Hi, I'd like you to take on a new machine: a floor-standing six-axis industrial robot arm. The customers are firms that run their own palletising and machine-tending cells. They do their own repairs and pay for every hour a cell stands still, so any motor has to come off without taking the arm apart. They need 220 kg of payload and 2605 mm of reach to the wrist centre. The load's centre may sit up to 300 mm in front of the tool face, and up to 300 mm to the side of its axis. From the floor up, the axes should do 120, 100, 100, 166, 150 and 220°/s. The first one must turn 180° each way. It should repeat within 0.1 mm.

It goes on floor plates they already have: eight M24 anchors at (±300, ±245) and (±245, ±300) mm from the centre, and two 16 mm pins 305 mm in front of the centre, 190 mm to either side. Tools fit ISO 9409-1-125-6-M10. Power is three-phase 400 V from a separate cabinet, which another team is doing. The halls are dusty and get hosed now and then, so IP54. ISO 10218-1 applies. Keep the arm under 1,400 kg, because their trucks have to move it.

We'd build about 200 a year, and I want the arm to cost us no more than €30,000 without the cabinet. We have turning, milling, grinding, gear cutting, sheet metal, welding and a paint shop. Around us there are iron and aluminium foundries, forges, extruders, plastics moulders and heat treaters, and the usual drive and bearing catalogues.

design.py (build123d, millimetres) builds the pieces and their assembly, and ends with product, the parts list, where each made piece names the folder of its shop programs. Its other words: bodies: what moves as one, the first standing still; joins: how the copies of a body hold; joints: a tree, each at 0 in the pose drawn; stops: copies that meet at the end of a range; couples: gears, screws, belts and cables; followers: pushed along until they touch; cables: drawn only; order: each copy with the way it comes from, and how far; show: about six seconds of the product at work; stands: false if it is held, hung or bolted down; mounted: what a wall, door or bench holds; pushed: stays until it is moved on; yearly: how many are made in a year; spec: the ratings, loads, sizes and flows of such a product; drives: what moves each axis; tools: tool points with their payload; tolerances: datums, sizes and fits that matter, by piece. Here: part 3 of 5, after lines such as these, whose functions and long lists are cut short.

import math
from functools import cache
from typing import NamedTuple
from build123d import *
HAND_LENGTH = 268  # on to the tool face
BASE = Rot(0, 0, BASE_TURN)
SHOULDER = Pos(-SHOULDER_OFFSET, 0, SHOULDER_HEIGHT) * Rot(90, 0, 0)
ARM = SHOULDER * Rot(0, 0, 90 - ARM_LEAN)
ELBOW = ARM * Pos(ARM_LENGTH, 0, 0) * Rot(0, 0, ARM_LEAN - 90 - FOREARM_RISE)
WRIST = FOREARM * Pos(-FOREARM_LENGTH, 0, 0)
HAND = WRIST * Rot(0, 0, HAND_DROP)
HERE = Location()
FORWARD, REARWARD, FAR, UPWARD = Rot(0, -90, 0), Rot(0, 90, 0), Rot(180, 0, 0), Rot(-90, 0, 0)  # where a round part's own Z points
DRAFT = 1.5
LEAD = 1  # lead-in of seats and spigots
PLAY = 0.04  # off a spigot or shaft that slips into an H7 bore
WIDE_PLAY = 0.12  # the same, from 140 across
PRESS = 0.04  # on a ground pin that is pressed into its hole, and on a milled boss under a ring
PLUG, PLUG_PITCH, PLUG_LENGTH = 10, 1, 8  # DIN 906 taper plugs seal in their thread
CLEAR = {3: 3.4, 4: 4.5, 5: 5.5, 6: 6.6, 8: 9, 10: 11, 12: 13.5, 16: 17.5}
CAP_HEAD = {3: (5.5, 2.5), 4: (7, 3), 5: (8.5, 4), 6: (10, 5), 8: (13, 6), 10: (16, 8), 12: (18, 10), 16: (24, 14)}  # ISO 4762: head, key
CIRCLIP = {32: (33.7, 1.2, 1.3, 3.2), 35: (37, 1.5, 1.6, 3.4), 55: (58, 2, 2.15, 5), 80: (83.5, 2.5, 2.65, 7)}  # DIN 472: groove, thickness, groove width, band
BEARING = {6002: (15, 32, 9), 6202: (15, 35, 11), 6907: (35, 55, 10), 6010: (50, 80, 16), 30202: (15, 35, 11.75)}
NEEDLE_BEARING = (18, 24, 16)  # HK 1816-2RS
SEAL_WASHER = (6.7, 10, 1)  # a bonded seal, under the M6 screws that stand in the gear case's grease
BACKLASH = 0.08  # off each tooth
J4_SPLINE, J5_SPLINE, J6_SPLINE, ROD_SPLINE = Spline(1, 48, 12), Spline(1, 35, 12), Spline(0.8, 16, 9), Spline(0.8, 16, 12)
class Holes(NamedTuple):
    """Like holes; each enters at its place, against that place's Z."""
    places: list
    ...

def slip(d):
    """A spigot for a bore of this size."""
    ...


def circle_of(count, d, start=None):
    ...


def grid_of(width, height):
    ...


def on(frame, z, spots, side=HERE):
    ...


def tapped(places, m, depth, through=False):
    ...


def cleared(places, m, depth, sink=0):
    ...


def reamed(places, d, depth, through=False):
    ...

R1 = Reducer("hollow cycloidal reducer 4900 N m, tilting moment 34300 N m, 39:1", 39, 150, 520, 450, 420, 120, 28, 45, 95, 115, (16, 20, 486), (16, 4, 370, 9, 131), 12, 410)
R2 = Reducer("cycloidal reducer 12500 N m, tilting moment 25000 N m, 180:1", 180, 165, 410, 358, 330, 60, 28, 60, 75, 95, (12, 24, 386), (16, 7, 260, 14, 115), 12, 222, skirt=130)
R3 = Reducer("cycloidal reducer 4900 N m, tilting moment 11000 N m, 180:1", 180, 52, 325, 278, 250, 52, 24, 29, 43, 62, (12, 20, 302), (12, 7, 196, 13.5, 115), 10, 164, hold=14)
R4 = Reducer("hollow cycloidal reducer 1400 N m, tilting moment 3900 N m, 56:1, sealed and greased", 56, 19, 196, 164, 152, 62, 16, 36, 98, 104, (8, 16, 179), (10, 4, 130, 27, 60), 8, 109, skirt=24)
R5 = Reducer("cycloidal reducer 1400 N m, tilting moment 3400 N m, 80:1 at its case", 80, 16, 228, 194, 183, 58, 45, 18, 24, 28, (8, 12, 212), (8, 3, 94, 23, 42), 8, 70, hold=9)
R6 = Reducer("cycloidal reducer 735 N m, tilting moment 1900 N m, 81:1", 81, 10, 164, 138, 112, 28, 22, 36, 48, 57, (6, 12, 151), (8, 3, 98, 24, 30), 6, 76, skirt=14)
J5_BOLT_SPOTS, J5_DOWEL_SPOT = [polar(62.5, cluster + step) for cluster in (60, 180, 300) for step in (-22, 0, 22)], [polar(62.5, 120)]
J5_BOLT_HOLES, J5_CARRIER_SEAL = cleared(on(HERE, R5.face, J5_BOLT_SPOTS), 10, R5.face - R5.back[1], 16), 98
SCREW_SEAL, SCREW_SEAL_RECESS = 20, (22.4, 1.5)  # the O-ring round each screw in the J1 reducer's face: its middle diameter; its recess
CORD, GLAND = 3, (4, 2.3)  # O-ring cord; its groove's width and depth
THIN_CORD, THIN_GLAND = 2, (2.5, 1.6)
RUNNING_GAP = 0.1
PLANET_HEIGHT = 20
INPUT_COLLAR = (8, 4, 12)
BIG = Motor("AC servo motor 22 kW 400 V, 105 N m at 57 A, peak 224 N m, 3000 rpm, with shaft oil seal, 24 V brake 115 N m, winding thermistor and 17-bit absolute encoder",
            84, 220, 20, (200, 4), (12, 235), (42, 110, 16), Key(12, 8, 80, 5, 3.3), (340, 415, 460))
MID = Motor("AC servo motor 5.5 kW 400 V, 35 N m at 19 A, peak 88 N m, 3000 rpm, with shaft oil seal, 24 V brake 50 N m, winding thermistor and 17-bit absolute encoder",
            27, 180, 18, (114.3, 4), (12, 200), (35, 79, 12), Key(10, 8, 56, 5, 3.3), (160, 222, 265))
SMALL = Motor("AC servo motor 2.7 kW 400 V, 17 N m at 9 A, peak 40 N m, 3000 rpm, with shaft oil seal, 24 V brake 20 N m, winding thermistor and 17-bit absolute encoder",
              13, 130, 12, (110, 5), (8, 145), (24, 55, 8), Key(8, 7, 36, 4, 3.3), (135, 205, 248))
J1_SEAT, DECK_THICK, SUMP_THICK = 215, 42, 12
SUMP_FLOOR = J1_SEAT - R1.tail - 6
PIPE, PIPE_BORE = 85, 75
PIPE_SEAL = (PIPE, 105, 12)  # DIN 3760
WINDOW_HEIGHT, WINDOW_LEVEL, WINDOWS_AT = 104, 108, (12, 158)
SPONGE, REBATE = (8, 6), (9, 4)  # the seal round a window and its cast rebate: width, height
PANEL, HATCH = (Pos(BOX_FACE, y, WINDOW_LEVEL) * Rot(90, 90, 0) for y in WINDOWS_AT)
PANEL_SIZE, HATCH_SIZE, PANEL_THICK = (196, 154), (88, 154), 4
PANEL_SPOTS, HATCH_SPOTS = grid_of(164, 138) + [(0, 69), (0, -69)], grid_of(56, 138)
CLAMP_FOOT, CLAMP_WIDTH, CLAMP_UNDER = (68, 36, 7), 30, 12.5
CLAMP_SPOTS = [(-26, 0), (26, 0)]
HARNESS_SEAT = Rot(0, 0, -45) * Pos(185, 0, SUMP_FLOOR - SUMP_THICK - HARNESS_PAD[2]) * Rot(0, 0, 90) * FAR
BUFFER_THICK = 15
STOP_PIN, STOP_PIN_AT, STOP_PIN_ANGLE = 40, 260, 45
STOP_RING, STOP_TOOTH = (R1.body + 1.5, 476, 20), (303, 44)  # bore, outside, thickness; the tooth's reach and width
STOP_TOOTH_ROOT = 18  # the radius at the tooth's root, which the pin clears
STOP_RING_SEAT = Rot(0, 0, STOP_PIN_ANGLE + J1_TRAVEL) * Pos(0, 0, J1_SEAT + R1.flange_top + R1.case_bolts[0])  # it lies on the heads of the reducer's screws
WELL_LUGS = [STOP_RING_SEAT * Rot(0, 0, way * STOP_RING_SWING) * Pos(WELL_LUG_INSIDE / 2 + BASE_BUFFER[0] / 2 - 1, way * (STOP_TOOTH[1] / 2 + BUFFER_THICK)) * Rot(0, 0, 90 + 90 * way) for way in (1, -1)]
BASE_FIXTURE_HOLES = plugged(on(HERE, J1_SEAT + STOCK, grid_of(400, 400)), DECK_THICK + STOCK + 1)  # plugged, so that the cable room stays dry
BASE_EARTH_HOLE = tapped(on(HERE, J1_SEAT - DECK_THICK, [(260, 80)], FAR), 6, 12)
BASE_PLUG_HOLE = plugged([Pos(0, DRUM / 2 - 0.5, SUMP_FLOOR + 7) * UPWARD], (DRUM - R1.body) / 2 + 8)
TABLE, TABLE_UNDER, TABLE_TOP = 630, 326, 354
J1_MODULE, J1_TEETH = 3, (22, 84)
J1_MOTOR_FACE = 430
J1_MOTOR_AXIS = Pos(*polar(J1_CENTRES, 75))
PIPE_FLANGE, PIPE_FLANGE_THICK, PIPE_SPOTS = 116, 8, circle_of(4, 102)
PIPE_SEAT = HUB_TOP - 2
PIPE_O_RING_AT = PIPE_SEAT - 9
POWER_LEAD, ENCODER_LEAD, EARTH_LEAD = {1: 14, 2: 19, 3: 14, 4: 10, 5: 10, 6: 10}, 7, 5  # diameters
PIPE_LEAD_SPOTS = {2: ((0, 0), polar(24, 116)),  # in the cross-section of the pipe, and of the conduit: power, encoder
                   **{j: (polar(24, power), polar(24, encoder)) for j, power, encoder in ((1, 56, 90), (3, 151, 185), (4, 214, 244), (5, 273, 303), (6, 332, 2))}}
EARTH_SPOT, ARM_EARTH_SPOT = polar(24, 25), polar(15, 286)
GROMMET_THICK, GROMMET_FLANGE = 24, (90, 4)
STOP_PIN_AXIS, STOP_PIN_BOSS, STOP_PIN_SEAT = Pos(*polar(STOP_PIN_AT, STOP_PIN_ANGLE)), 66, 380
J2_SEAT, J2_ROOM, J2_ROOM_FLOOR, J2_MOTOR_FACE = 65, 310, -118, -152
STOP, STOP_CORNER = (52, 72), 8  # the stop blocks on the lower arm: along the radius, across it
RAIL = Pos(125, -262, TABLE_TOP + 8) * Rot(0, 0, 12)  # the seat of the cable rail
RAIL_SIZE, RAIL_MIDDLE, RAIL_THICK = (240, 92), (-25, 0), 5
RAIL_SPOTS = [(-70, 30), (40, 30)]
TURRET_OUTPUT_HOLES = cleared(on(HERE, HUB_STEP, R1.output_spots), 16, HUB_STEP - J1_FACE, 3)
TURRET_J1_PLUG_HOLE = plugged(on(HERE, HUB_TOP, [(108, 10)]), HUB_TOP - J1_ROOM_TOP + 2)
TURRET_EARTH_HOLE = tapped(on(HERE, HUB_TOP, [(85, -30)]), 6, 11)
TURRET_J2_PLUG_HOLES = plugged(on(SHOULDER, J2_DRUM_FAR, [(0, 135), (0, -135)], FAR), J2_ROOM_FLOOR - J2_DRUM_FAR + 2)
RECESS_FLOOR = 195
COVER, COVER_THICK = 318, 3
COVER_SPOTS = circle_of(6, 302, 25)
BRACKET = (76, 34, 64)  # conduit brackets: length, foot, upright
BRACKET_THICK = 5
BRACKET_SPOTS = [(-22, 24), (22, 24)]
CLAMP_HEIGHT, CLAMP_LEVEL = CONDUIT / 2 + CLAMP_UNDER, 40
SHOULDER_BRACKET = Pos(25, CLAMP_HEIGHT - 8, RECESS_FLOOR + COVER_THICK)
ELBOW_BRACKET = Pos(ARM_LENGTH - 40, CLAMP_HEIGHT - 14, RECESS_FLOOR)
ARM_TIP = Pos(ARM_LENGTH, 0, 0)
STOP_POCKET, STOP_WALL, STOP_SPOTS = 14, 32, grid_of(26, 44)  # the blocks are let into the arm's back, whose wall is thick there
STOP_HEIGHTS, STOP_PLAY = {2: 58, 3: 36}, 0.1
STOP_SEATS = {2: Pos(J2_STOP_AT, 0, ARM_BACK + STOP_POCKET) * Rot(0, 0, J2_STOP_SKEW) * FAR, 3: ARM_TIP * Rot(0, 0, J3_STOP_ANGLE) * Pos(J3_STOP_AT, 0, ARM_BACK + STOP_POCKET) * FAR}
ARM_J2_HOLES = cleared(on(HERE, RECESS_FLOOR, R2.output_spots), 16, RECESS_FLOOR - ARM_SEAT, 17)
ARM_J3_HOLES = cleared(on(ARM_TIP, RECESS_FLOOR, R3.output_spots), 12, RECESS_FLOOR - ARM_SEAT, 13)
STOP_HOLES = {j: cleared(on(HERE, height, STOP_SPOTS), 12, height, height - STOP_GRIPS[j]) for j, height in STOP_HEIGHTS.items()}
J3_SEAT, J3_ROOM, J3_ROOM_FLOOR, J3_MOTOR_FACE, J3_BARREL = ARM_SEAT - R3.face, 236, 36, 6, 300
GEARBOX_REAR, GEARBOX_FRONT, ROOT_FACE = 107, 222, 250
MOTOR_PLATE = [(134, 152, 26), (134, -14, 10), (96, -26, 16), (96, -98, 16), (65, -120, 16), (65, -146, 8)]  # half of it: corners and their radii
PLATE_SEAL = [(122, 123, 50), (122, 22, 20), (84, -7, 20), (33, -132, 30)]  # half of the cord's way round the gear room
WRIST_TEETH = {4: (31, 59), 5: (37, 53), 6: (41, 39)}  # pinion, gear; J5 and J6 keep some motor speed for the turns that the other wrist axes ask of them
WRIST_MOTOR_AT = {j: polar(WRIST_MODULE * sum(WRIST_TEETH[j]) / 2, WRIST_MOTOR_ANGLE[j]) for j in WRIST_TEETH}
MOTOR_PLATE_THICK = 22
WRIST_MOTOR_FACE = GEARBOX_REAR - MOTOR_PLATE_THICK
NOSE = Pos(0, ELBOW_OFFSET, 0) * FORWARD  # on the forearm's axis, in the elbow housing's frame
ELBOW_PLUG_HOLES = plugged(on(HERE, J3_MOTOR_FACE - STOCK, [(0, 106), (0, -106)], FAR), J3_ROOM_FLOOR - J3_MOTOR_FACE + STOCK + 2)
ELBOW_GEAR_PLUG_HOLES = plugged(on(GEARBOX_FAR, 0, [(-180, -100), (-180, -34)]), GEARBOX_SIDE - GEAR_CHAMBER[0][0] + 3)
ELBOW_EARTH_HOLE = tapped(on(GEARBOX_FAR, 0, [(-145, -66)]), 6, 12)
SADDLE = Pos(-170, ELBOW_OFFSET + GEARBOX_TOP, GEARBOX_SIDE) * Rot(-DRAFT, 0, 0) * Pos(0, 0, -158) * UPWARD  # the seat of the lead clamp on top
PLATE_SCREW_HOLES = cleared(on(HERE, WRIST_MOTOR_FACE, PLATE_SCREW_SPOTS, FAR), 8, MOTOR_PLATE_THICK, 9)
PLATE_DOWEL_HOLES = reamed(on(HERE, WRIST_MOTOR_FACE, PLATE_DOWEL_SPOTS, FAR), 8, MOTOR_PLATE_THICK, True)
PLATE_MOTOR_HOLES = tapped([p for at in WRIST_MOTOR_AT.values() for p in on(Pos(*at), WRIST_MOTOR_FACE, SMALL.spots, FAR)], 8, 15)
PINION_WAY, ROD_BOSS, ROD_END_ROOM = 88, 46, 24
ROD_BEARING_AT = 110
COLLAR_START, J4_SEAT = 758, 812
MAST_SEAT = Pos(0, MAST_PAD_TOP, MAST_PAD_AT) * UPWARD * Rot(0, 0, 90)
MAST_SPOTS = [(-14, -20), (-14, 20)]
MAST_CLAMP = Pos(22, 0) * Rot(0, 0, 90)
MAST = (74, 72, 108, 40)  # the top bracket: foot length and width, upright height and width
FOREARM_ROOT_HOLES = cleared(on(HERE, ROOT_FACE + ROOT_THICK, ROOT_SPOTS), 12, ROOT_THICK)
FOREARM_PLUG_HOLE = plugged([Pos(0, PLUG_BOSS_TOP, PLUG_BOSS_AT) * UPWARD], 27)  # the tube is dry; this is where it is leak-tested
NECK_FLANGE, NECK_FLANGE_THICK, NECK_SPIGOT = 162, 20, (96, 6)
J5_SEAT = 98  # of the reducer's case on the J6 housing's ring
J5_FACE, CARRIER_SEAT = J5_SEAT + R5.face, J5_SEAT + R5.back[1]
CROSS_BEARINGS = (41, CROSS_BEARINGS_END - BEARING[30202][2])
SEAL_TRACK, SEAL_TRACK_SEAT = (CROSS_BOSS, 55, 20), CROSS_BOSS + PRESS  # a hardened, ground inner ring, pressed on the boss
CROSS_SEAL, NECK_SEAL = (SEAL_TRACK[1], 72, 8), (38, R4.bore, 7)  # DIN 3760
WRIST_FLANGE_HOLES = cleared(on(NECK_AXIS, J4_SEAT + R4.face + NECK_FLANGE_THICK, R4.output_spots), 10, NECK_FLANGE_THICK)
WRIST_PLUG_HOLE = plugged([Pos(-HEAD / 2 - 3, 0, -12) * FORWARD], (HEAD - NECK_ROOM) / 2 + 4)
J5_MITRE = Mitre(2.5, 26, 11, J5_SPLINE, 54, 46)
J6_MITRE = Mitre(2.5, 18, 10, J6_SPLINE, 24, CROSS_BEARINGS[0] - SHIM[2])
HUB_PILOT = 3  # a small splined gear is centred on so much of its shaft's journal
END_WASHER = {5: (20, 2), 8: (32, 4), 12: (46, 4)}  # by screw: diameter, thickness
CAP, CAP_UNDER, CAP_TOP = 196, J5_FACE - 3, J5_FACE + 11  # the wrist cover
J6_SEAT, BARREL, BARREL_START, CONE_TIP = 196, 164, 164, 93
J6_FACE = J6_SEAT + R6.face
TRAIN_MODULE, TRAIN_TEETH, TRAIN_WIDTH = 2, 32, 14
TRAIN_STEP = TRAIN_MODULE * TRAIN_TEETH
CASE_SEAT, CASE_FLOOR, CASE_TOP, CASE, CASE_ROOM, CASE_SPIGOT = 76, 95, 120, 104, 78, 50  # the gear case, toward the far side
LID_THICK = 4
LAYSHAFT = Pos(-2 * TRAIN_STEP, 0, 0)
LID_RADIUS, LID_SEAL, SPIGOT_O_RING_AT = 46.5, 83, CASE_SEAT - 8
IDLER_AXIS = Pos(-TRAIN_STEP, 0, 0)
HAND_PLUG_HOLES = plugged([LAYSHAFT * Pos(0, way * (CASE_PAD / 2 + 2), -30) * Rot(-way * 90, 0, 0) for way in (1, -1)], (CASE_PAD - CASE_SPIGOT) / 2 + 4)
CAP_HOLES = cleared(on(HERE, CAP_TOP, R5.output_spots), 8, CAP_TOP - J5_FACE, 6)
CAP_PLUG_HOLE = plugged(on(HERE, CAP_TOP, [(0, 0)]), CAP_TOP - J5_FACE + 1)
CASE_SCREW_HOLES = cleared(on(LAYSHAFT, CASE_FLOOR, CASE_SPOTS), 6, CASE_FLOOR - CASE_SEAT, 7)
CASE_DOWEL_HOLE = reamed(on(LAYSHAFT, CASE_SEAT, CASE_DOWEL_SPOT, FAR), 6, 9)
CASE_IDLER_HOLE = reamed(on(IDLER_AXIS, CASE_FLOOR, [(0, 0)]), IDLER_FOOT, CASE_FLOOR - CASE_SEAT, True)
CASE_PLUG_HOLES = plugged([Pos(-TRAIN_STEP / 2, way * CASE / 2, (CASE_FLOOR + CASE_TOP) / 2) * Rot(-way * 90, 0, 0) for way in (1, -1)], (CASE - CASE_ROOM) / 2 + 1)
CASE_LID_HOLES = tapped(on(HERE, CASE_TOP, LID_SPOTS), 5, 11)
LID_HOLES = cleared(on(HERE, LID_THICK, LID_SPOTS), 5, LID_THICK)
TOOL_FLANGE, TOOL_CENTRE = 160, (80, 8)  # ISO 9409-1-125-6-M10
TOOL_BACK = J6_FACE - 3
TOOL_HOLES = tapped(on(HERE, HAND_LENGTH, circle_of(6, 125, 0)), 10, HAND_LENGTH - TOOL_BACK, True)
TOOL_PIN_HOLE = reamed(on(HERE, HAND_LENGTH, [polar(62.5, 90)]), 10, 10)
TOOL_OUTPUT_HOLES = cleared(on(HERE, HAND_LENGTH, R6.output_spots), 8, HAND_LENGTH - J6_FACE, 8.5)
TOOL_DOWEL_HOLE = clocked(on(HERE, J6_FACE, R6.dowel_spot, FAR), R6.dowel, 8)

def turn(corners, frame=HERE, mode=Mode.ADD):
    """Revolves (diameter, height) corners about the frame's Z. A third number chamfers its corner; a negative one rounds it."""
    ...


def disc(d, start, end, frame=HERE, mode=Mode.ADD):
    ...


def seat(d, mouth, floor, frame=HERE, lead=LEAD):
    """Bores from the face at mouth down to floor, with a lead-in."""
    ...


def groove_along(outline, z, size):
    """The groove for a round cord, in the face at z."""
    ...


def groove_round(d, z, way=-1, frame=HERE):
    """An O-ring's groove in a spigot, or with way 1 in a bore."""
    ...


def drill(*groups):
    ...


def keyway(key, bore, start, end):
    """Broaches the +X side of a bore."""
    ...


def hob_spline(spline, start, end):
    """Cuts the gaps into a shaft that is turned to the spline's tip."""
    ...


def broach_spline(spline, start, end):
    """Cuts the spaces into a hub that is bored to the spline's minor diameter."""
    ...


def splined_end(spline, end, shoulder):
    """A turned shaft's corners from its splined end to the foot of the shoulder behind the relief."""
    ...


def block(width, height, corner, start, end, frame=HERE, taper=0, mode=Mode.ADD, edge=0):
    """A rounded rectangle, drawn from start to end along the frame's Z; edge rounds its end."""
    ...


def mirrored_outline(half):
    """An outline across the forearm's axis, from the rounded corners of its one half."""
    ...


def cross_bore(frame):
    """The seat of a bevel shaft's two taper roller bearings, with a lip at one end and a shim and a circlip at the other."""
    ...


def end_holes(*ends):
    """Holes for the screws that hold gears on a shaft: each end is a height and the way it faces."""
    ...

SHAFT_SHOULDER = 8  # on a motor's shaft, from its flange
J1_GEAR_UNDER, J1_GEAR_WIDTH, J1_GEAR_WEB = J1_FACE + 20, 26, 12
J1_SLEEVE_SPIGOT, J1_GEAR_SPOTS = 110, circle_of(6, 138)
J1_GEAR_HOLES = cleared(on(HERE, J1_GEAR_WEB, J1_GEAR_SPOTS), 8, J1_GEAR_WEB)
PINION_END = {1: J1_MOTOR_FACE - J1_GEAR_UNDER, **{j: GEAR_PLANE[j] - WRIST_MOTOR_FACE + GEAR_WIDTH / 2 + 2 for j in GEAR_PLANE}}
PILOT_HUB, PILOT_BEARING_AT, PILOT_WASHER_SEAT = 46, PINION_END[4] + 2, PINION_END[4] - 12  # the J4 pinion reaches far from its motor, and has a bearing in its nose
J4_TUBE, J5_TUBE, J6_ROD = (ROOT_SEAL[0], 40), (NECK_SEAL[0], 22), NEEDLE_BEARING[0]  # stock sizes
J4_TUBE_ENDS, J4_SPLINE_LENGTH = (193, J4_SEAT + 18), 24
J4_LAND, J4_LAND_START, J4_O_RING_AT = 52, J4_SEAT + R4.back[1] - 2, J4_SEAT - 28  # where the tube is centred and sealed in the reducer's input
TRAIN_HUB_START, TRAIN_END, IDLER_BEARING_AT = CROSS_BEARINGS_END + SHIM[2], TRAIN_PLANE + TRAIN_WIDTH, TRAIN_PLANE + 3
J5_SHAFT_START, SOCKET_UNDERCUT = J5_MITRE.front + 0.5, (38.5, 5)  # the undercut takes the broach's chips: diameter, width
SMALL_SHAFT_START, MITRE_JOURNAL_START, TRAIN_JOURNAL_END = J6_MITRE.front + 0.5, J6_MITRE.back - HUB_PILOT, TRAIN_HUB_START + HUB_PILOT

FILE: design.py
# ================================================================ turned and milled pieces
PIPE_UNDER = SUMP_FLOOR - PIPE_SEAL[2] - 14
PIPE_HOLES = cleared(on(HERE, PIPE_SEAT + PIPE_FLANGE_THICK, PIPE_SPOTS), 5, PIPE_FLANGE_THICK)


def make_cable_pipe():
    top = PIPE_SEAT + PIPE_FLANGE_THICK
    with BuildPart() as pipe:
        turn([(PIPE_BORE, PIPE_UNDER, -3), (PIPE - PLAY, PIPE_UNDER, 1.5), (PIPE - PLAY, PIPE_SEAT), (PIPE_FLANGE, PIPE_SEAT), (PIPE_FLANGE, top, 0.5), (PIPE_BORE, top, -6)])
        groove_round(PIPE - PLAY, PIPE_O_RING_AT)
        drill(PIPE_HOLES)
    return pipe.part


def make_motor_plate():
    boss_top = ROD_BEARING_AT + BEARING[6002][2]
    with BuildPart() as plate:
        extrude(Pos(0, 0, WRIST_MOTOR_FACE) * mirrored_outline(MOTOR_PLATE), MOTOR_PLATE_THICK)
        disc(ROD_BOSS, GEARBOX_REAR, boss_top)
        seat(BEARING[6002][1], boss_top, ROD_BEARING_AT)
        disc(ROD_END_ROOM, ROD_BEARING_AT - 9, ROD_BEARING_AT, mode=Mode.SUBTRACT)
        for at in WRIST_MOTOR_AT.values():
            seat(SMALL.spigot[0], WRIST_MOTOR_FACE, WRIST_MOTOR_FACE + 6, Pos(*at))
            disc(PINION_WAY, WRIST_MOTOR_FACE, GEARBOX_REAR, Pos(*at), Mode.SUBTRACT)
        groove_along(mirrored_outline(PLATE_SEAL), GEARBOX_REAR, GLAND)
        drill(PLATE_SCREW_HOLES, PLATE_DOWEL_HOLES, PLATE_MOTOR_HOLES)
    return plate.part


def make_wrist_cover():
    with BuildPart() as cover:
        turn([(0, J5_FACE), (R5.output, J5_FACE), (R5.output, CAP_UNDER, 0.5), (CAP, CAP_UNDER, 0.5), (CAP, CAP_TOP, -5), (0, CAP_TOP)])
        drill(CAP_HOLES, CAP_PLUG_HOLE)
    return cover.part


def case_outline(width):
    with BuildSketch() as outline:
        with Locations(IDLER_AXIS):
            SlotCenterToCenter(2 * TRAIN_STEP, width)
    return outline.sketch

def make_gear_case():
    with BuildPart() as case:
        extrude(Pos(0, 0, CASE_SEAT) * case_outline(CASE), CASE_TOP - CASE_SEAT)
        extrude(Pos(0, 0, CASE_FLOOR) * case_outline(CASE_ROOM), CASE_TOP - CASE_FLOOR, mode=Mode.SUBTRACT)
        turn([(0, CROSS_BEARINGS[0] - 4), (CASE_SPIGOT - PLAY, CROSS_BEARINGS[0] - 4, LEAD), (CASE_SPIGOT - PLAY, CASE_SEAT), (0, CASE_SEAT)], LAYSHAFT)
        cross_bore(LAYSHAFT)
        seat(CROSS_SEAL[1], CASE_SEAT, CASE_SEAT + CROSS_SEAL[2] + 2)
        disc(SEAL_TRACK[1] + 4, CASE_SEAT, CASE_FLOOR, mode=Mode.SUBTRACT)
        groove_along(case_outline(LID_SEAL), CASE_TOP, THIN_GLAND)
        drill(CASE_SCREW_HOLES, CASE_DOWEL_HOLE, CASE_IDLER_HOLE, CASE_LID_HOLES, CASE_PLUG_HOLES)
    return case.part


# The stops bear their drives' peak torque, and the arm's weight on a slipping brake; block and buffers are renewed after a crash at speed.
def stop_block(j):
    with BuildPart() as stop:
        block(*STOP, STOP_CORNER, 0, STOP_HEIGHTS[j])
        drill(STOP_HOLES[j])
    return stop.part


def make_stop_block():
    return stop_block(2)


def make_elbow_stop_block():
    return stop_block(3)


STOP_PIN_HEAD, STOP_PIN_TIP = (50, 6), STOP_RING_SEAT.position.Z + 3


def make_stop_pin():
    foot, top = STOP_PIN + PRESS, STOP_PIN_SEAT + STOP_PIN_HEAD[1]
    with BuildPart() as pin:
        turn([(0, STOP_PIN_TIP), (STOP_PIN - 0.2, STOP_PIN_TIP, LEAD), (STOP_PIN - 0.2, TABLE_UNDER - 4), (foot, TABLE_UNDER - 2), (foot, STOP_PIN_SEAT), (STOP_PIN_HEAD[0], STOP_PIN_SEAT), (STOP_PIN_HEAD[0], top, LEAD), (0, top)])
    return pin.part


def make_stop_ring():
    bore, outside, thick = STOP_RING
    with BuildPart() as ring:
        with BuildSketch() as outline:
            Circle(outside / 2)
            Rectangle(*STOP_TOOTH, align=(Align.MIN, Align.CENTER))
            fillet(outline.vertices().group_by(Axis.X)[-2], STOP_TOOTH_ROOT)
            fillet(outline.vertices().group_by(Axis.X)[-1], 2)
            Circle(bore / 2, mode=Mode.SUBTRACT)
        extrude(amount=thick)
    return ring.part


def make_tool_flange():
    with BuildPart() as flange:
        turn([(0, J6_FACE), (R6.output, J6_FACE), (R6.output, TOOL_BACK, 0.5), (TOOL_FLANGE, TOOL_BACK, 0.5), (TOOL_FLANGE, HAND_LENGTH, LEAD),
              (TOOL_CENTRE[0], HAND_LENGTH, 0.5), (TOOL_CENTRE[0], HAND_LENGTH - TOOL_CENTRE[1]), (0, HAND_LENGTH - TOOL_CENTRE[1])])
        drill(TOOL_HOLES, TOOL_PIN_HOLE, TOOL_OUTPUT_HOLES, TOOL_DOWEL_HOLE)
    return flange.part


# ================================================================ sheet metal
BEND_RADIUS = 5
SOCKET, SOCKET_CUTOUT, SOCKET_SPOTS = (113, 43, 28), (86, 35), grid_of(103, 32)  # size 16B bulkhead housings
SOCKET_AT = [Pos(x, 0) * Rot(0, 0, 90) for x in (-58, -8, 42)]  # power for J1 and J2, power for the upper arm, encoders
BOARD, BOARD_THICK, BOARD_SPOTS, STANDOFF = (56, 98), 1.6, grid_of(47, 89), 12
BOARD_PLUG, EARTH_AT, LOCK_WASHER = (0, -40), (76, 0), (6.4, 11, 0.7)
CELL_AT, CELL_PEGS = [(-10.5, -16), (10.5, -16)], [(-6, 2.75), (6, 49.25)]  # the plus pin of each AA holder, and its pegs from there
RAIL_CLAMPS = [Pos(-108, -14), Pos(-34, -14)]

PANEL_HOLES = cleared(on(HERE, PANEL_THICK, PANEL_SPOTS), 6, PANEL_THICK)
PANEL_SOCKET_HOLES = tapped([p for at in SOCKET_AT for p in on(at, PANEL_THICK, SOCKET_SPOTS)], 4, PANEL_THICK, True)
PANEL_EARTH_HOLE = tapped(on(HERE, 0, [EARTH_AT], FAR), 6, PANEL_THICK, True)
HATCH_HOLES = cleared(on(HERE, PANEL_THICK, HATCH_SPOTS), 6, PANEL_THICK)
HATCH_STANDOFF_HOLES = Holes(on(HERE, PANEL_THICK, BOARD_SPOTS), 4.2, PANEL_THICK)
COVER_HOLES = cleared(on(HERE, COVER_THICK, COVER_SPOTS), 5, COVER_THICK)
COVER_BRACKET_HOLES = cleared(on(Pos(0, 0, -RECESS_FLOOR) * SHOULDER_BRACKET, 0, BRACKET_SPOTS), 6, COVER_THICK)
RAIL_HOLES = cleared(on(HERE, RAIL_THICK, RAIL_SPOTS), 8, RAIL_THICK)
RAIL_CLAMP_HOLES = tapped([p for at in RAIL_CLAMPS for p in on(at, RAIL_THICK, CLAMP_SPOTS)], 5, RAIL_THICK, True)
BRACKET_FOOT_HOLES = cleared(on(HERE, BRACKET_THICK, BRACKET_SPOTS), 6, BRACKET_THICK)
BRACKET_CLAMP = Pos(0, 0, CLAMP_LEVEL) * Rot(90, 0, 0)
BRACKET_CLAMP_HOLES = tapped(on(BRACKET_CLAMP, 0, CLAMP_SPOTS), 5, BRACKET_THICK, True)
MAST_FOOT_HOLES = cleared(on(HERE, BRACKET_THICK, MAST_SPOTS), 6, BRACKET_THICK)
MAST_CLAMP_HOLES = tapped(on(MAST_CLAMP, BRACKET_THICK, CLAMP_SPOTS), 5, BRACKET_THICK, True)
MAST_FRONT = -42


def make_connector_plate():
    with BuildPart() as plate:
        with BuildSketch():
            RectangleRounded(*PANEL_SIZE, 6)
            with Locations(*SOCKET_AT):
                RectangleRounded(*SOCKET_CUTOUT, 2, mode=Mode.SUBTRACT)
        extrude(amount=PANEL_THICK)
        drill(PANEL_HOLES, PANEL_SOCKET_HOLES, PANEL_EARTH_HOLE)
    return plate.part


def make_battery_cover():
    with BuildPart() as cover:
        block(*HATCH_SIZE, 6, 0, PANEL_THICK)
        drill(HATCH_HOLES, HATCH_STANDOFF_HOLES)
    return cover.part


def make_shoulder_cover():
    with BuildPart() as cover:
        disc(COVER, 0, COVER_THICK)
        drill(COVER_HOLES, COVER_BRACKET_HOLES)
    return cover.part


def make_gear_case_lid():
    with BuildPart() as lid:
        extrude(case_outline(CASE), LID_THICK)
        drill(LID_HOLES)
    return lid.part


def make_cable_rail():
    with BuildPart() as rail:
        block(*RAIL_SIZE, 8, 0, RAIL_THICK, Pos(*RAIL_MIDDLE))
        drill(RAIL_HOLES, RAIL_CLAMP_HOLES)
    return rail.part


def angle_section(foot, upright):
    """A bent angle: its heel is the origin, and its legs run along +X and +Y."""
    with BuildSketch() as section:
        Polygon((0, 0), (foot, 0), (foot, BRACKET_THICK), (BRACKET_THICK, BRACKET_THICK), (BRACKET_THICK, upright), (0, upright), align=None)
        fillet(section.vertices().sort_by_distance((BRACKET_THICK, BRACKET_THICK, 0))[0], BEND_RADIUS)
        fillet(section.vertices().sort_by_distance((0, 0, 0))[0], BEND_RADIUS + BRACKET_THICK)
    return section.sketch


def make_conduit_bracket():
    with BuildPart() as bracket:
        extrude(Plane.YZ * angle_section(*BRACKET[1:]), BRACKET[0] / 2, both=True)
        drill(BRACKET_FOOT_HOLES, BRACKET_CLAMP_HOLES)
    return bracket.part


def make_top_bracket():
    length, width, height, mast = MAST
    heel = BEND_RADIUS + BRACKET_THICK + 4
    with BuildPart() as bracket:
        extrude(Pos(MAST_FRONT, 0) * (Plane.XZ * angle_section(heel + 4, height)), mast / 2, both=True)
        block(length, width, 6, 0, BRACKET_THICK, Pos(MAST_FRONT + heel + length / 2, 0))
        drill(MAST_FOOT_HOLES, MAST_CLAMP_HOLES)
    return bracket.part


def make_battery_board():
    with BuildPart() as board:
        block(*BOARD, 2, 0, BOARD_THICK)
        drill(Holes(on(HERE, BOARD_THICK, BOARD_SPOTS), 3.2, BOARD_THICK), *[Holes(on(Pos(*at), BOARD_THICK, CELL_PEGS), 2.6, BOARD_THICK) for at in CELL_AT])
    return board.part


# ================================================================ bought parts, drawn simply
@cache
def make_cap_screw(m, length):
    head, key = CAP_HEAD[m]
    with BuildPart() as screw:
        turn([(0, -length), (m, -length, 0.5), (m, 0), (head, 0), (head, m, m / 10), (0, m)])
        with BuildSketch(Plane.XY.offset(m)):
            RegularPolygon(key / 2, 6, major_radius=False)
        extrude(amount=-0.55 * m, mode=Mode.SUBTRACT)
    return screw.part


@cache
def make_set_screw(m, length):
    with BuildPart() as screw:
        turn([(0, -length), (m, -length, 0.6), (m, 0), (0, 0)])
        with BuildSketch():
            RegularPolygon(m / 4, 6, major_radius=False)
        extrude(amount=-0.39 * length, mode=Mode.SUBTRACT)
    return screw.part


@cache
def make_grease_plug():
    with BuildPart() as plug:
        turn([(0, -PLUG_LENGTH), (PLUG, -PLUG_LENGTH, 0.6), (PLUG, 0), (0, 0)])
        with BuildSketch():
            RegularPolygon(2.5, 6, major_radius=False)
        extrude(amount=-4, mode=Mode.SUBTRACT)
    return plug.part


@cache
def make_nut():
    with BuildPart() as nut:
        with BuildSketch():
            RegularPolygon(5, 6, major_radius=False)
            Circle(3, mode=Mode.SUBTRACT)
        extrude(amount=5.2)
    return nut.part


@cache
def make_pin(d, length):
    with BuildPart() as pin:
        turn([(0, 0), (d, 0, d / 10), (d, length, d / 10), (0, length)])
    return pin.part


@cache
def make_ring(bore, outside, width):
    with BuildPart() as ring:
        turn([(bore, 0), (outside, 0), (outside, width), (bore, width)])
    return ring.part


@cache
def make_key(key):
    with BuildPart() as bar:
        with BuildSketch(Plane((0, 0, 0), (0, 0, 1), (1, 0, 0))):
            SlotOverall(key.length, key.width)
        extrude(amount=key.height)
    return bar.part


def race(number):
    bore, outside, _ = BEARING[number]
    return bore + 0.32 * (outside - bore)


def make_inner_ring(number):
    return make_ring(BEARING[number][0], race(number), BEARING[number][2])


@cache
def make_outer_ring(number):
    """With the balls and their seals, or the rollers."""
    bore, outside, width = BEARING[number]
    inside, land = race(number) + 0.1, outside - 0.32 * (outside - bore)
    with BuildPart() as ring:
        turn([(inside, 0.3), (land, 0.3), (land, 0), (outside, 0, 0.3), (outside, width, 0.3), (land, width), (land, width - 0.3), (inside, width - 0.3)])
    return ring.part


@cache
def make_needle_bearing():
    """The drawn cup, with its needles and its two seals."""
    shaft, outside, width = NEEDLE_BEARING
    with BuildPart() as cup:
        turn([(shaft + PLAY, 0, 0.5), (outside, 0, 0.5), (outside, width, 0.5), (shaft + PLAY, width, 0.5)])
    return cup.part


@cache
def make_circlip(bore):
    groove, thick, _, band = CIRCLIP[bore]
    with BuildPart() as clip:
        with BuildSketch():
            Circle(groove / 2)
            Circle(groove / 2 - band, mode=Mode.SUBTRACT)
            Rectangle(groove, bore / 4, align=(Align.MIN, Align.CENTER), mode=Mode.SUBTRACT)
        extrude(amount=thick)
    return clip.part


@cache
def make_o_ring(middle, cord=CORD):
    with BuildPart() as ring:
        Torus(middle / 2, cord / 2)
    return ring.part


def make_cord(outline, d):
    with BuildPart() as cord:
        way = outline.wire()
        with BuildSketch(Plane(way @ 0, z_dir=way % 0)):
            Circle(d / 2)
        sweep(path=way)
    return cord.part


@cache
def make_lip_seal(shaft, outside, width):
    with BuildPart() as seal:
        turn([(shaft - 0.6, width - 2), (shaft + 3, 0), (outside, 0), (outside, width, 0.5), (outside - 4, width), (outside - 4, 2), (shaft + 6, 2), (shaft + 4, width), (shaft + 1, width)])
    return seal.part


def gland(middle, z, frame=HERE):
    """An O-ring's groove in the face at z."""
    turn([(middle - GLAND[0], z), (middle + GLAND[0], z), (middle + GLAND[0], z - GLAND[1]), (middle - GLAND[0], z - GLAND[1])], frame, Mode.SUBTRACT)


def case_seal(unit):
    """The O-ring round a reducer's pilot: its middle diameter and its height."""
    return unit.body - 2 * GLAND[1] + CORD, -unit.tail / 2 - 1


def carrier_outline(unit, grow):
    """A reducer's output carrier, with the shoulders of its two main bearings."""
    tail, waist = unit.back[0] - WIDE_PLAY + grow, unit.output - 0.2 * unit.body + grow
    return [(tail, -unit.tail - unit.skirt - (0 if grow else unit.hold)), (tail, 6 + grow / 2), (waist, 6 + grow / 2), (waist, unit.flange_top - 6 - grow / 2), (unit.output + grow, unit.flange_top - 6 - grow / 2)]


def input_collar(unit, gap=0, mode=Mode.ADD):
    over, start, end = INPUT_COLLAR
    disc(unit.bore + over + 2 * gap, start - gap, end + gap, mode=mode)


@cache
def make_reducer_case(unit):
    skirt = [(unit.body - 22, -unit.tail), (unit.body - 22, -unit.tail - unit.skirt, LEAD)] if unit.skirt else []
    with BuildPart() as case:
        turn([*carrier_outline(unit, 2 * RUNNING_GAP), (unit.output + 2 * RUNNING_GAP, unit.nose), (unit.body, unit.nose, LEAD), (unit.body, unit.flange_top), (unit.flange, unit.flange_top, LEAD),
              (unit.flange, 0, LEAD), (slip(unit.body), 0), (slip(unit.body), -unit.tail, LEAD), *skirt])
        if unit is not R5:
            groove_round(unit.body, case_seal(unit)[1])
        drill(cleared(on(HERE, unit.flange_top, unit.case_spots), unit.case_bolts[0], unit.flange_top))
    return case.part


def dowel_place(unit):
    return Pos(*J5_DOWEL_SPOT[0], unit.back[1]) * FAR if unit is R5 else Pos(*unit.dowel_spot[0], unit.face)


@cache
def make_reducer_output(unit):
    with BuildPart() as carrier:
        back = unit.back[1]
        turn([(unit.bore, back), *carrier_outline(unit, 0), (unit.output, unit.nose), (slip(unit.output), unit.nose + 0.5), (slip(unit.output), unit.face, 0.5), (unit.bore, unit.face)])
        if unit in (R2, R3):  # the three planet gears on their crankshafts
            planet = (unit.output - unit.bore) / 2 - 18
            for x, y in circle_of(3, unit.bore + planet + 1):
                turn([(0, 0), (planet / 3, 0), (planet / 3, -4), (planet, -4), (planet, -PLANET_HEIGHT), (0, -PLANET_HEIGHT)], Pos(x, y, back))
        if unit in (R4, R5, R6):
            input_collar(unit, RUNNING_GAP, Mode.SUBTRACT)
        if unit is R4:
            seat(NECK_SPIGOT[0], unit.face, unit.face - NECK_SPIGOT[1] - 1, lead=0.5)
        if unit is R1:
            drill(Holes(unit.output_holes.places, *SCREW_SEAL_RECESS))
        if unit is R5:
            gland(J5_CARRIER_SEAL, -back, FAR)
            drill(J5_BOLT_HOLES)
        gland(unit.seal, unit.face)
        drill(unit.output_holes, reamed([dowel_place(unit)], unit.dowel, 2 * unit.dowel))
    return carrier.part


J1_SLEEVE_HOLES = tapped(on(HERE, J1_GEAR_UNDER - J1_SEAT, J1_GEAR_SPOTS), 8, 16, True)
J6_STUB_END = J6_SEAT - 2 * TRAIN_STEP - SMALL_SHAFT_START
J6_STUB_HOLE = end_holes((-J6_STUB_END, FAR))[0]


def make_j1_reducer_input():
    sleeve, top = R1.bore - 2 * RUNNING_GAP, J1_GEAR_UNDER - J1_SEAT
    with BuildPart() as shaft:
        turn([(PIPE + 6, -R1.tail), (sleeve, -R1.tail), (sleeve, top - 16), (160, top - 16), (160, top), (J1_SLEEVE_SPIGOT - PLAY, top), (J1_SLEEVE_SPIGOT - PLAY, top + 8, LEAD), (PIPE + 6, top + 8)])
        drill(J1_SLEEVE_HOLES)
    return shaft.part


def input_gear(unit, motor, motor_face):
    """The sun gear of a solid reducer, bored and keyed for the motor's shaft."""
    start, tip, end = motor_face + SHAFT_SHOULDER, motor_face + motor.shaft[1] + 3, unit.flange_top - unit.skirt
    with BuildPart() as shaft:
        disc(unit.bore - 2 * RUNNING_GAP, start, end)
        seat(motor.shaft[0], start, tip, lead=0.5)
        keyway(motor.key, motor.shaft[0], start, tip)
        disc(CLEAR[motor.shaft[2]], tip, end, mode=Mode.SUBTRACT)
    return shaft.part


def make_j2_reducer_input():
    return input_gear(R2, BIG, J2_MOTOR_FACE - J2_SEAT)


def make_j3_reducer_input():
    return input_gear(R3, MID, J3_MOTOR_FACE - J3_SEAT)


def make_j4_reducer_input():
    back, end, outside = R4.back[1], J4_TUBE_ENDS[1] - J4_SEAT, R4.bore - 2 * RUNNING_GAP
    land_end = end - J4_SPLINE_LENGTH - 2
    with BuildPart() as shaft:
        disc(outside, back, R4.nose - 12)
        input_collar(R4)
        disc(J5_TUBE[0] + 4, back, R4.nose, mode=Mode.SUBTRACT)
        seat(J4_LAND, back, land_end, lead=2)
        seat(J4_SPLINE.minor, land_end, end + 2, lead=1.5)
        broach_spline(J4_SPLINE, land_end, end + 2)
    return shaft.part


def make_j5_reducer_input():
    shoulder, end, outside = J5_MITRE.back - J5_SEAT, J5_SHAFT_START - J5_SEAT, R5.bore - 2 * RUNNING_GAP
    with BuildPart() as shaft:
        turn([(0, end), *splined_end(J5_SPLINE, end, shoulder), (outside, shoulder), (outside, R5.nose), (0, R5.nose)])
        input_collar(R5)
        hob_spline(J5_SPLINE, end, shoulder - J5_SPLINE.run_out)
    return shaft.part


def make_j6_reducer_input():
    apex, outside = 2 * TRAIN_STEP - J6_SEAT, R6.bore - 2 * RUNNING_GAP
    journal, shoulder = apex + MITRE_JOURNAL_START, apex + J6_MITRE.back
    with BuildPart() as shaft:
        turn([(0, -J6_STUB_END), *splined_end(J6_SPLINE, -J6_STUB_END, journal), (15, journal), (15, shoulder), (outside, shoulder), (outside, R6.flange_top), (0, R6.flange_top)])
        input_collar(R6)
        hob_spline(J6_SPLINE, -J6_STUB_END, journal - J6_SPLINE.run_out)
        drill(J6_STUB_HOLE)
    return shaft.part


def motor_seal(motor):
    return motor.spigot[0] + 9


def motor_body(motor, start, end):
    """A length of a motor's frame, with its corners cut away for the screws."""
    with BuildSketch(Plane.XY.offset(-start)) as section:
        frame = Rectangle(motor.square - 2, motor.square - 2)
        chamfer(frame.vertices(), motor.square - 2 - math.sqrt(2) * (motor.bolts[1] / 2 - CAP_HEAD[motor.bolts[0]][0] / 2 - 2))
    extrude(section.sketch, start - end)


@cache
def make_motor_stator(motor):
    length, half = motor.lengths[0], motor.square / 2
    with BuildPart() as stator:
        block(motor.square, motor.square, 10, 0, -motor.flange)
        turn([(0, 0), (slip(motor.spigot[0]), 0), (slip(motor.spigot[0]), motor.spigot[1], 0.5), (0, motor.spigot[1])])
        motor_body(motor, motor.flange, length)
        chamfer(stator.faces().sort_by(Axis.Z)[0].edges(), 2)
        socket = motor.power_plug * Pos(0, 0, -56)
        block(62, 62, 6, -4, 26, socket)
        turn([(0, 26), (34, 26), (34, 38), (40, 38), (40, 56, 2), (0, 56)], socket)
        disc(motor.shaft[0] + 6 + 2 * RUNNING_GAP, -length, motor.spigot[1], mode=Mode.SUBTRACT)
        disc(half + 1, 12 - length, -motor.flange - 20, mode=Mode.SUBTRACT)
        gland(motor_seal(motor), 0)
        drill(cleared(on(HERE, -motor.flange, motor.spots, FAR), motor.bolts[0], motor.flange))
    return stator.part


@cache
def make_motor_brake(motor):
    with BuildPart() as brake:
        motor_body(motor, *motor.lengths[:2])
        chamfer(brake.edges().filter_by(Plane.XY), 2)
        disc(motor.shaft[0] + 2 * RUNNING_GAP, -motor.lengths[1], -motor.lengths[0], mode=Mode.SUBTRACT)
    return brake.part


@cache
def make_motor_encoder(motor):
    with BuildPart() as encoder:
        turn([(motor.shaft[0] + 1, -motor.lengths[1]), (120, -motor.lengths[1]), (114, -motor.lengths[2], -8), (0, -motor.lengths[2]), (0, -motor.lengths[1] - 22), (motor.shaft[0] + 1, -motor.lengths[1] - 22)])
        turn([(0, 0), (26, 0, 2), (26, -16), (22, -16), (22, 28 - motor.square / 2), (0, 28 - motor.square / 2)], motor.encoder_plug)
    return encoder.part


def shaft_end_hole(motor):
    return tapped([Pos(0, 0, motor.shaft[1])], motor.shaft[2], 3 * motor.shaft[2])


@cache
def make_motor_rotor(motor):
    (d, tip, _), length, drum = motor.shaft, motor.lengths[0], motor.square / 2
    with BuildPart() as rotor:
        turn([(0, tip), (d - PLAY / 2, tip, LEAD), (d - PLAY / 2, SHAFT_SHOULDER), (d + 6, SHAFT_SHOULDER), (d + 6, -motor.flange - 21), (drum, -motor.flange - 21), (drum, 13 - length),
              (d + 6, 13 - length), (d + 6, 1 - length), (d, 1 - length), (d, -motor.lengths[1] - 20), (0, -motor.lengths[1] - 20)])
        add(Pos(d / 2 - motor.key.in_shaft, 0, tip - 4 - motor.key.length / 2) * make_key(motor.key))
        drill(shaft_end_hole(motor))
    return rotor.part


J5_MITRE_SET_SCREW = tapped([Pos(J5_MITRE.hub / 2, 0, J5_MITRE.back - 5) * REARWARD], 5, (J5_MITRE.hub - J5_SPLINE.relief) / 2, True)  # its tip stands in the spline's relief


@cache
def make_mitre_gear(gear):
    m, cone = gear.module, gear.module * gear.teeth / math.sqrt(2)
    toe = 1 - gear.face / cone

    def point(height, share=1):
        """Diameter and height of a point so far above the pitch cone, at the heel or toward the apex."""
        return math.sqrt(2) * (cone + height) * share, (cone - height) / math.sqrt(2) * share

    def half_gap(height):
        """Half the gap's width there, on the equivalent spur gear."""
        alpha, radius = math.radians(20), cone + height
        roll = math.acos(min(1, cone * math.cos(alpha) / radius))
        return radius * math.tan((math.pi * m / 2 + BACKLASH) / (2 * cone) - math.tan(alpha) + alpha + math.tan(roll) - roll)

    heights, bore = [k * m for k in (-1.25, -0.7, -0.25, 0.2, 0.65, 1.1)], gear.spline.minor
    with BuildPart() as gap:
        for share in (toe - 0.1, 1.1):
            with BuildSketch(Plane((cone * share / math.sqrt(2), 0, cone * share / math.sqrt(2)), (1, 0, -1), (1, 0, 1))):
                Polygon(*[(h * share, side * half_gap(h) * share) for side in (-1, 1) for h in heights[::-side]], align=None)
        loft(ruled=True)

    with BuildPart() as mitre:
        heel = point(-1.6 * m)
        turn([(bore, gear.front), (point(-1.25 * m, toe)[0] - 1, gear.front), point(m, toe), point(m), heel, (gear.hub, heel[1]), (gear.hub, gear.back, 0.5), (bore, gear.back, 0.5)])
        with PolarLocations(0, gear.teeth, 180 / gear.teeth):
            add(gap.part, mode=Mode.SUBTRACT)
        broach_spline(gear.spline, gear.front, gear.back)
        if gear is J5_MITRE:
            drill(J5_MITRE_SET_SCREW)
        else:
            seat(15, gear.back, gear.back - HUB_PILOT - 1, lead=0.5)
    return mitre.part


CLAMP_HOLES = cleared(on(HERE, CLAMP_FOOT[2], CLAMP_SPOTS), 5, CLAMP_FOOT[2])


def clamp_axis(bundle):
    return Pos(0, 0, bundle / 2 + CLAMP_UNDER) * REARWARD


@cache
def make_clamp(bundle):
    """A hinged holder; the bundle runs along its X."""
    with BuildPart() as clamp:  # drawn shut, and without the ribs or the rubber insert that grip
        block(*CLAMP_FOOT[:2], 4, 0, CLAMP_FOOT[2])
        block(CLAMP_WIDTH, CLAMP_FOOT[1] - 2, 2, 0, bundle / 2)
        turn([(0, -CLAMP_WIDTH / 2), (bundle + 18, -CLAMP_WIDTH / 2, -3), (bundle + 18, CLAMP_WIDTH / 2, -3), (0, CLAMP_WIDTH / 2)], clamp_axis(bundle))
        disc(bundle + 1, -CLAMP_WIDTH, CLAMP_WIDTH, clamp_axis(bundle), Mode.SUBTRACT)
        drill(CLAMP_HOLES)
    return clamp.part


@cache
def make_buffer(width, height):
    """It stands on its XY, and is glued by its XZ."""
    with BuildPart() as buffer:
        Box(width, BUFFER_THICK, height, align=(Align.CENTER, Align.MIN, Align.MIN))
    return buffer.part


@cache
def make_sponge(width):
    """The strip in the rebate round a window, as thick as it is before the plate presses it."""
    with BuildPart() as strip:
        block(width + 2 * SPONGE[0] + 1, WINDOW_HEIGHT + 2 * SPONGE[0] + 1, SPONGE[0] + 6.5, 0, SPONGE[1])
        block(width + 1, WINDOW_HEIGHT + 1, 6.5, 0, SPONGE[1], mode=Mode.SUBTRACT)
    return strip.part


def make_grommet():
    """It caps the cable pipe, and holds the leads on the turret's side of J1; each has its own way, which the pipe squeezes shut round it."""
    bores, (flange, top) = [(EARTH_SPOT, EARTH_LEAD), *[pair for j, spots in PIPE_LEAD_SPOTS.items() for pair in zip(spots, (POWER_LEAD[j], ENCODER_LEAD))]], GROMMET_FLANGE
    with BuildPart() as grommet:
        turn([(0, -GROMMET_THICK), (PIPE_BORE + 1, -GROMMET_THICK, 2), (PIPE_BORE + 1, 0), (flange, 0), (flange, top, -2), (0, top)])
        drill(*[Holes([Pos(*spot, top)], d + 0.2, GROMMET_THICK + top) for spot, d in bores])
    return grommet.part


SOCKET_FLANGE, SOCKET_DEPTH = 4, 20
SOCKET_HOLES = cleared(on(HERE, SOCKET_FLANGE, SOCKET_SPOTS), 4, SOCKET_FLANGE)


@cache
def make_socket():
    with BuildPart() as socket:
        block(*SOCKET[:2], 4, 0, SOCKET_FLANGE)
        block(93, SOCKET[1], 5, 0, SOCKET[2])
        block(SOCKET_CUTOUT[0] - 2, SOCKET_CUTOUT[1] - 2, 2, 0, -SOCKET_DEPTH)
        block(*SOCKET_CUTOUT, 3, SOCKET[2] - 12, SOCKET[2], mode=Mode.SUBTRACT)
        drill(SOCKET_HOLES)
    return socket.part


# ================================================================ where the pieces stand
def axis_of(frame):
    return Plane(frame).z_dir


def meshed(driver, driver_teeth, frame, count):
    """Turns frame about its Z until its gear meshes with the driver's; also gives its turns for one of the driver's."""
    a, b = Plane(driver), Plane(frame)
    if abs(a.z_dir.dot(b.z_dir)) < 0.5:
        toward_b, toward_a = b.z_dir, a.z_dir
    else:
        toward_b = b.origin - a.origin
        toward_b -= a.z_dir * toward_b.dot(a.z_dir)
        toward_a = -toward_b
    sense = math.copysign(1, a.z_dir.cross(toward_b).dot(b.z_dir.cross(toward_a)))
    angle_a, angle_b = (math.degrees(math.atan2(way.dot(p.y_dir), way.dot(p.x_dir))) for way, p in ((toward_b, a), (toward_a, b)))
    return frame * Rot(0, 0, angle_b + (0.5 - sense * (angle_a * driver_teeth / 360 % 1)) * 360 / count), sense * driver_teeth / count


AXIS = ELBOW * NOSE
J1_CASE, J1_OUTPUT = BASE * Pos(0, 0, J1_SEAT), Pos(0, 0, J1_SEAT)
J2_CASE, J2_OUTPUT = SHOULDER * Pos(0, 0, J2_SEAT), ARM * Pos(0, 0, J2_SEAT)
J3_CASE, J3_OUTPUT = ELBOW * Pos(0, 0, J3_SEAT), ARM * ARM_TIP * Pos(0, 0, J3_SEAT)
J4_CASE = AXIS * Pos(0, 0, J4_SEAT)
J5_CASE, J5_OUTPUT = HAND * Pos(0, 0, J5_SEAT), WRIST * Pos(0, 0, J5_SEAT)
TOOL_AXIS = HAND * FORWARD
J6_CASE = TOOL_AXIS * Pos(0, 0, J6_SEAT)
UNITS = {1: (R1, J1_CASE, J1_OUTPUT), 2: (R2, J2_CASE, J2_OUTPUT), 3: (R3, J3_CASE, J3_OUTPUT), 4: (R4, J4_CASE, J4_CASE), 5: (R5, J5_CASE, J5_OUTPUT), 6: (R6, J6_CASE, J6_CASE)}

MOTORS = {
    1: (MID, J1_MOTOR_AXIS * Pos(0, 0, J1_MOTOR_FACE) * FAR * Rot(0, 0, -90)),
    2: (BIG, SHOULDER * Pos(0, 0, J2_MOTOR_FACE) * Rot(0, 0, -90)),
    3: (MID, ELBOW * Pos(0, 0, J3_MOTOR_FACE) * Rot(0, 0, -90)),
    **{j: (SMALL, AXIS * Pos(*at, WRIST_MOTOR_FACE) * Rot(0, 0, 90 if j == 6 else 0)) for j, at in WRIST_MOTOR_AT.items()},
}
MOTOR = {j: frame for j, (_, frame) in MOTORS.items()}
ROTOR, ROTOR_RATIO = dict(MOTOR), {}
ROTOR[1], ROTOR_RATIO[1] = meshed(J1_OUTPUT, J1_TEETH[1], MOTOR[1], J1_TEETH[0])
for j, (small, large) in WRIST_TEETH.items():
    ROTOR[j], ROTOR_RATIO[j] = meshed(AXIS, large, MOTOR[j], small)

# The wrist's gear trains, each wheel clocked to the one before it.
NECK_SHAFT = WRIST * REARWARD * Rot(0, 0, 180)
GEAR_CASE = HAND * FAR
J5_INPUT, J5_BEVEL_SENSE = meshed(NECK_SHAFT, J5_MITRE.teeth, WRIST, J5_MITRE.teeth)
CROSS_SHAFT, CROSS_SENSE = meshed(NECK_SHAFT, J6_MITRE.teeth, WRIST * FAR, J6_MITRE.teeth)
IDLER, IDLER_SENSE = meshed(CROSS_SHAFT, TRAIN_TEETH, GEAR_CASE * IDLER_AXIS, TRAIN_TEETH)
LAY_SHAFT, LAY_SENSE = meshed(IDLER, TRAIN_TEETH, GEAR_CASE * LAYSHAFT, TRAIN_TEETH)
J6_INPUT, J6_BEVEL_SENSE = meshed(LAY_SHAFT, J6_MITRE.teeth, HAND * LAYSHAFT * FORWARD, J6_MITRE.teeth)

BASE_PANEL, BASE_HATCH, HARNESS_CLAMP = BASE * PANEL, BASE * HATCH, BASE * HARNESS_SEAT
BATTERY_BOARD = BASE_HATCH * Pos(0, 0, PANEL_THICK - STANDOFF) * FAR
SHOULDER_COVER = ARM * Pos(0, 0, RECESS_FLOOR)
BRACKETS = [ARM * SHOULDER_BRACKET, ARM * ELBOW_BRACKET]
TOP_BRACKET = AXIS * MAST_SEAT

CONDUIT_CLAMPS = [RAIL * RAIL_CLAMPS[0] * Pos(0, 0, RAIL_THICK), *[place * BRACKET_CLAMP for place in BRACKETS], TOP_BRACKET * MAST_CLAMP * Pos(0, 0, BRACKET_THICK)]
LEAD_CLAMPS = [RAIL * RAIL_CLAMPS[1] * Pos(0, 0, RAIL_THICK), ELBOW * SADDLE]
STOPS = {j: ARM * place for j, place in STOP_SEATS.items()}
STOP_BUFFERS = {j: [place * Rot(0, 0, side) * Pos(0, STOP[1] / 2, STOP_POCKET + 1) for side in (0, 180)] for j, place in STOPS.items()}
BASE_BUFFERS = [BASE * face * Rot(DRAFT, 0, 0) for face in WELL_LUGS]
GROMMET = BASE * Pos(0, 0, PIPE_SEAT + PIPE_FLANGE_THICK)
ARCH = [((25, -5, 545), (2, 0, 5), 1.4), ((145, -15, 615), (5, -1, 0), 2.2), ((262, -105, 500), (3, -3, -6), 1.2),  # of the upper arm's leads: place, heading, spread
        ((300, -190, 400), (0, -3, -2), 1.6), ((185, -260, 392), (-4, -1, 0), 1.2)]
CABLE_TIES = [Plane(ARCH[k][0], z_dir=ARCH[k][1]).location for k in (2, 4)]
EARTH_POINTS = [BASE_PANEL * PANEL_EARTH_HOLE.places[0], BASE * BASE_EARTH_HOLE.places[0], TURRET_EARTH_HOLE.places[0], ELBOW * ELBOW_EARTH_HOLE.places[0]]
EARTH_SEATS = [place * Pos(0, 0, LOCK_WASHER[2]) for place in EARTH_POINTS]
SOCKETS = [BASE_PANEL * at * Pos(0, 0, PANEL_THICK) for at in SOCKET_AT]
PINION_ENDS = {j: ROTOR[j] * Pos(0, 0, PILOT_WASHER_SEAT if j == 4 else end) for j, end in PINION_END.items()}  # where their washers bear
SHAFT_ENDS = {  # where a washer and a screw hold a gear or bearing on a small shaft
    "rod": AXIS * Pos(0, 0, ROD_BEARING_AT) * FAR,
    "pinion": NECK_SHAFT * Pos(0, 0, J6_MITRE.front) * FAR,
    "cross mitre": CROSS_SHAFT * Pos(0, 0, J6_MITRE.front) * FAR,
    "cross gear": CROSS_SHAFT * Pos(0, 0, TRAIN_END),
    "idler": GEAR_CASE * IDLER_AXIS * Pos(0, 0, IDLER_BEARING_AT + BEARING[6002][2]),
    "lay mitre": LAY_SHAFT * Pos(0, 0, J6_MITRE.front) * FAR,
    "lay gear": LAY_SHAFT * Pos(0, 0, TRAIN_END),
    "input": J6_INPUT * Pos(0, 0, J6_MITRE.front) * FAR,
}
DOWEL_OUT = {1: (32, 14), 2: (32, 14), 3: (28, 12), 4: (24, 10), 5: (20, 8), 6: (16, 6)}  # length, and how far it stands out of the output face
GREASE_PLUGS = [frame * place for frame, holes in (  # a way in and a way out for each grease room
    (HERE, TURRET_J1_PLUG_HOLE), (HERE, TURRET_J2_PLUG_HOLES), (ELBOW, ELBOW_PLUG_HOLES), (AXIS, FOREARM_PLUG_HOLE), (WRIST, CAP_PLUG_HOLE),
    (BASE, BASE_PLUG_HOLE), (ELBOW, ELBOW_GEAR_PLUG_HOLES), (WRIST, WRIST_PLUG_HOLE), (HAND, HAND_PLUG_HOLES), (GEAR_CASE, CASE_PLUG_HOLES)) for place in holes.places]
DECK_PLUGS = [BASE * place for place in BASE_FIXTURE_HOLES.places]


def case_seats(j):
    unit, case, _ = UNITS[j]
    return on(case, unit.flange_top, unit.case_spots)


def motor_seats(j):
    motor, frame = MOTORS[j]
    return on(frame, -motor.flange, motor.spots, FAR)


def seats(frame, holes, washer=0):
    return [frame * place * Pos(0, 0, washer) for place in holes.seats]


SCREWS = {  # ISO 4762, class 12.9: thread, length, places
    "J1 case screw": (16, 70, case_seats(1)),
    "J1 output screw": (16, 60, TURRET_OUTPUT_HOLES.seats),
    "J1 gear screw": (8, 25, seats(Pos(0, 0, J1_GEAR_UNDER), J1_GEAR_HOLES)),
    "J1 pinion screw": (12, 35, [PINION_ENDS[1] * Pos(0, 0, END_WASHER[12][1])]),
    "J1 motor screw": (12, 35, motor_seats(1)),
    "Pipe screw": (5, 16, PIPE_HOLES.seats),
    "J2 case screw": (12, 80, case_seats(2)),
    "J2 output screw": (16, 45, seats(ARM, ARM_J2_HOLES)),
    "J2 motor screw": (12, 40, motor_seats(2)),
    "J2 input screw": (16, 70, [J2_CASE * Pos(0, 0, R2.flange_top - R2.skirt)]),
    "J3 input screw": (12, 65, [J3_CASE * Pos(0, 0, R3.flange_top)]),
    "J3 case screw": (12, 45, case_seats(3)),
    "J3 output screw": (12, 40, seats(ARM, ARM_J3_HOLES)),
    "J3 motor screw": (12, 35, motor_seats(3)),
    "Forearm screw": (12, 40, seats(AXIS, FOREARM_ROOT_HOLES)),
    "Motor plate screw": (8, 25, seats(AXIS, PLATE_SCREW_HOLES)),
    "Wrist motor screw": (8, 25, motor_seats(4) + motor_seats(5) + motor_seats(6)),
    "J4 pinion screw": (8, 70, [PINION_ENDS[4] * Pos(0, 0, END_WASHER[8][1])]),
    "J5 pinion screw": (8, 50, [PINION_ENDS[5] * Pos(0, 0, END_WASHER[8][1])]),
    "J6 pinion screw": (8, 25, [PINION_ENDS[6] * Pos(0, 0, END_WASHER[8][1])]),
    "J4 case screw": (8, 50, case_seats(4)),
    "J4 output screw": (10, 35, seats(WRIST, WRIST_FLANGE_HOLES)),
    "J5 case screw": (8, 30, case_seats(5)),
    "J5 output screw": (10, 80, seats(J5_OUTPUT, J5_BOLT_HOLES)),
    "Wrist cover screw": (8, 16, seats(WRIST, CAP_HOLES)),
    "Gear case screw": (6, 20, seats(GEAR_CASE, CASE_SCREW_HOLES, SEAL_WASHER[2])),
    "Lid screw": (5, 12, seats(GEAR_CASE * Pos(0, 0, CASE_TOP), LID_HOLES)),
    "Shaft end screw": (5, 10, [end * Pos(0, 0, END_WASHER[5][1]) for end in SHAFT_ENDS.values()]),
    "J6 case screw": (6, 45, case_seats(6)),
    "J6 output screw": (8, 16, seats(TOOL_AXIS, TOOL_OUTPUT_HOLES)),
    "Shoulder cover screw": (5, 10, seats(SHOULDER_COVER, COVER_HOLES)),
    "Bracket screw": (6, 16, [p for place in BRACKETS for p in seats(place, BRACKET_FOOT_HOLES)]),
    "Stop screw": (12, 60, seats(STOPS[2], STOP_HOLES[2])),
    "Elbow stop screw": (12, 30, seats(STOPS[3], STOP_HOLES[3])),
    "Rail screw": (8, 16, seats(RAIL, RAIL_HOLES)),
    "Top bracket screw": (6, 12, seats(TOP_BRACKET, MAST_FOOT_HOLES)),
    "Clamp screw": (5, 12, [p for place in CONDUIT_CLAMPS + LEAD_CLAMPS[:1] for p in seats(place, CLAMP_HOLES)]),
    "Saddle screw": (5, 16, seats(LEAD_CLAMPS[1], CLAMP_HOLES) + seats(HARNESS_CLAMP, CLAMP_HOLES)),
    "Connector plate screw": (6, 16, seats(BASE_PANEL, PANEL_HOLES)),
    "Battery cover screw": (6, 16, seats(BASE_HATCH, HATCH_HOLES)),
    "Earth stud": (6, 20, EARTH_SEATS[:1]),
    "Earth screw": (6, 10, EARTH_SEATS[1:]),
    "Socket screw": (4, 8, [p for place in SOCKETS for p in seats(place, SOCKET_HOLES)]),
    "Board screw": (3, 6, on(BATTERY_BOARD, BOARD_THICK, BOARD_SPOTS)),
}


def screws(name):
    m, length, places = SCREWS[name]
    return [place * make_cap_screw(m, length) for place in places]
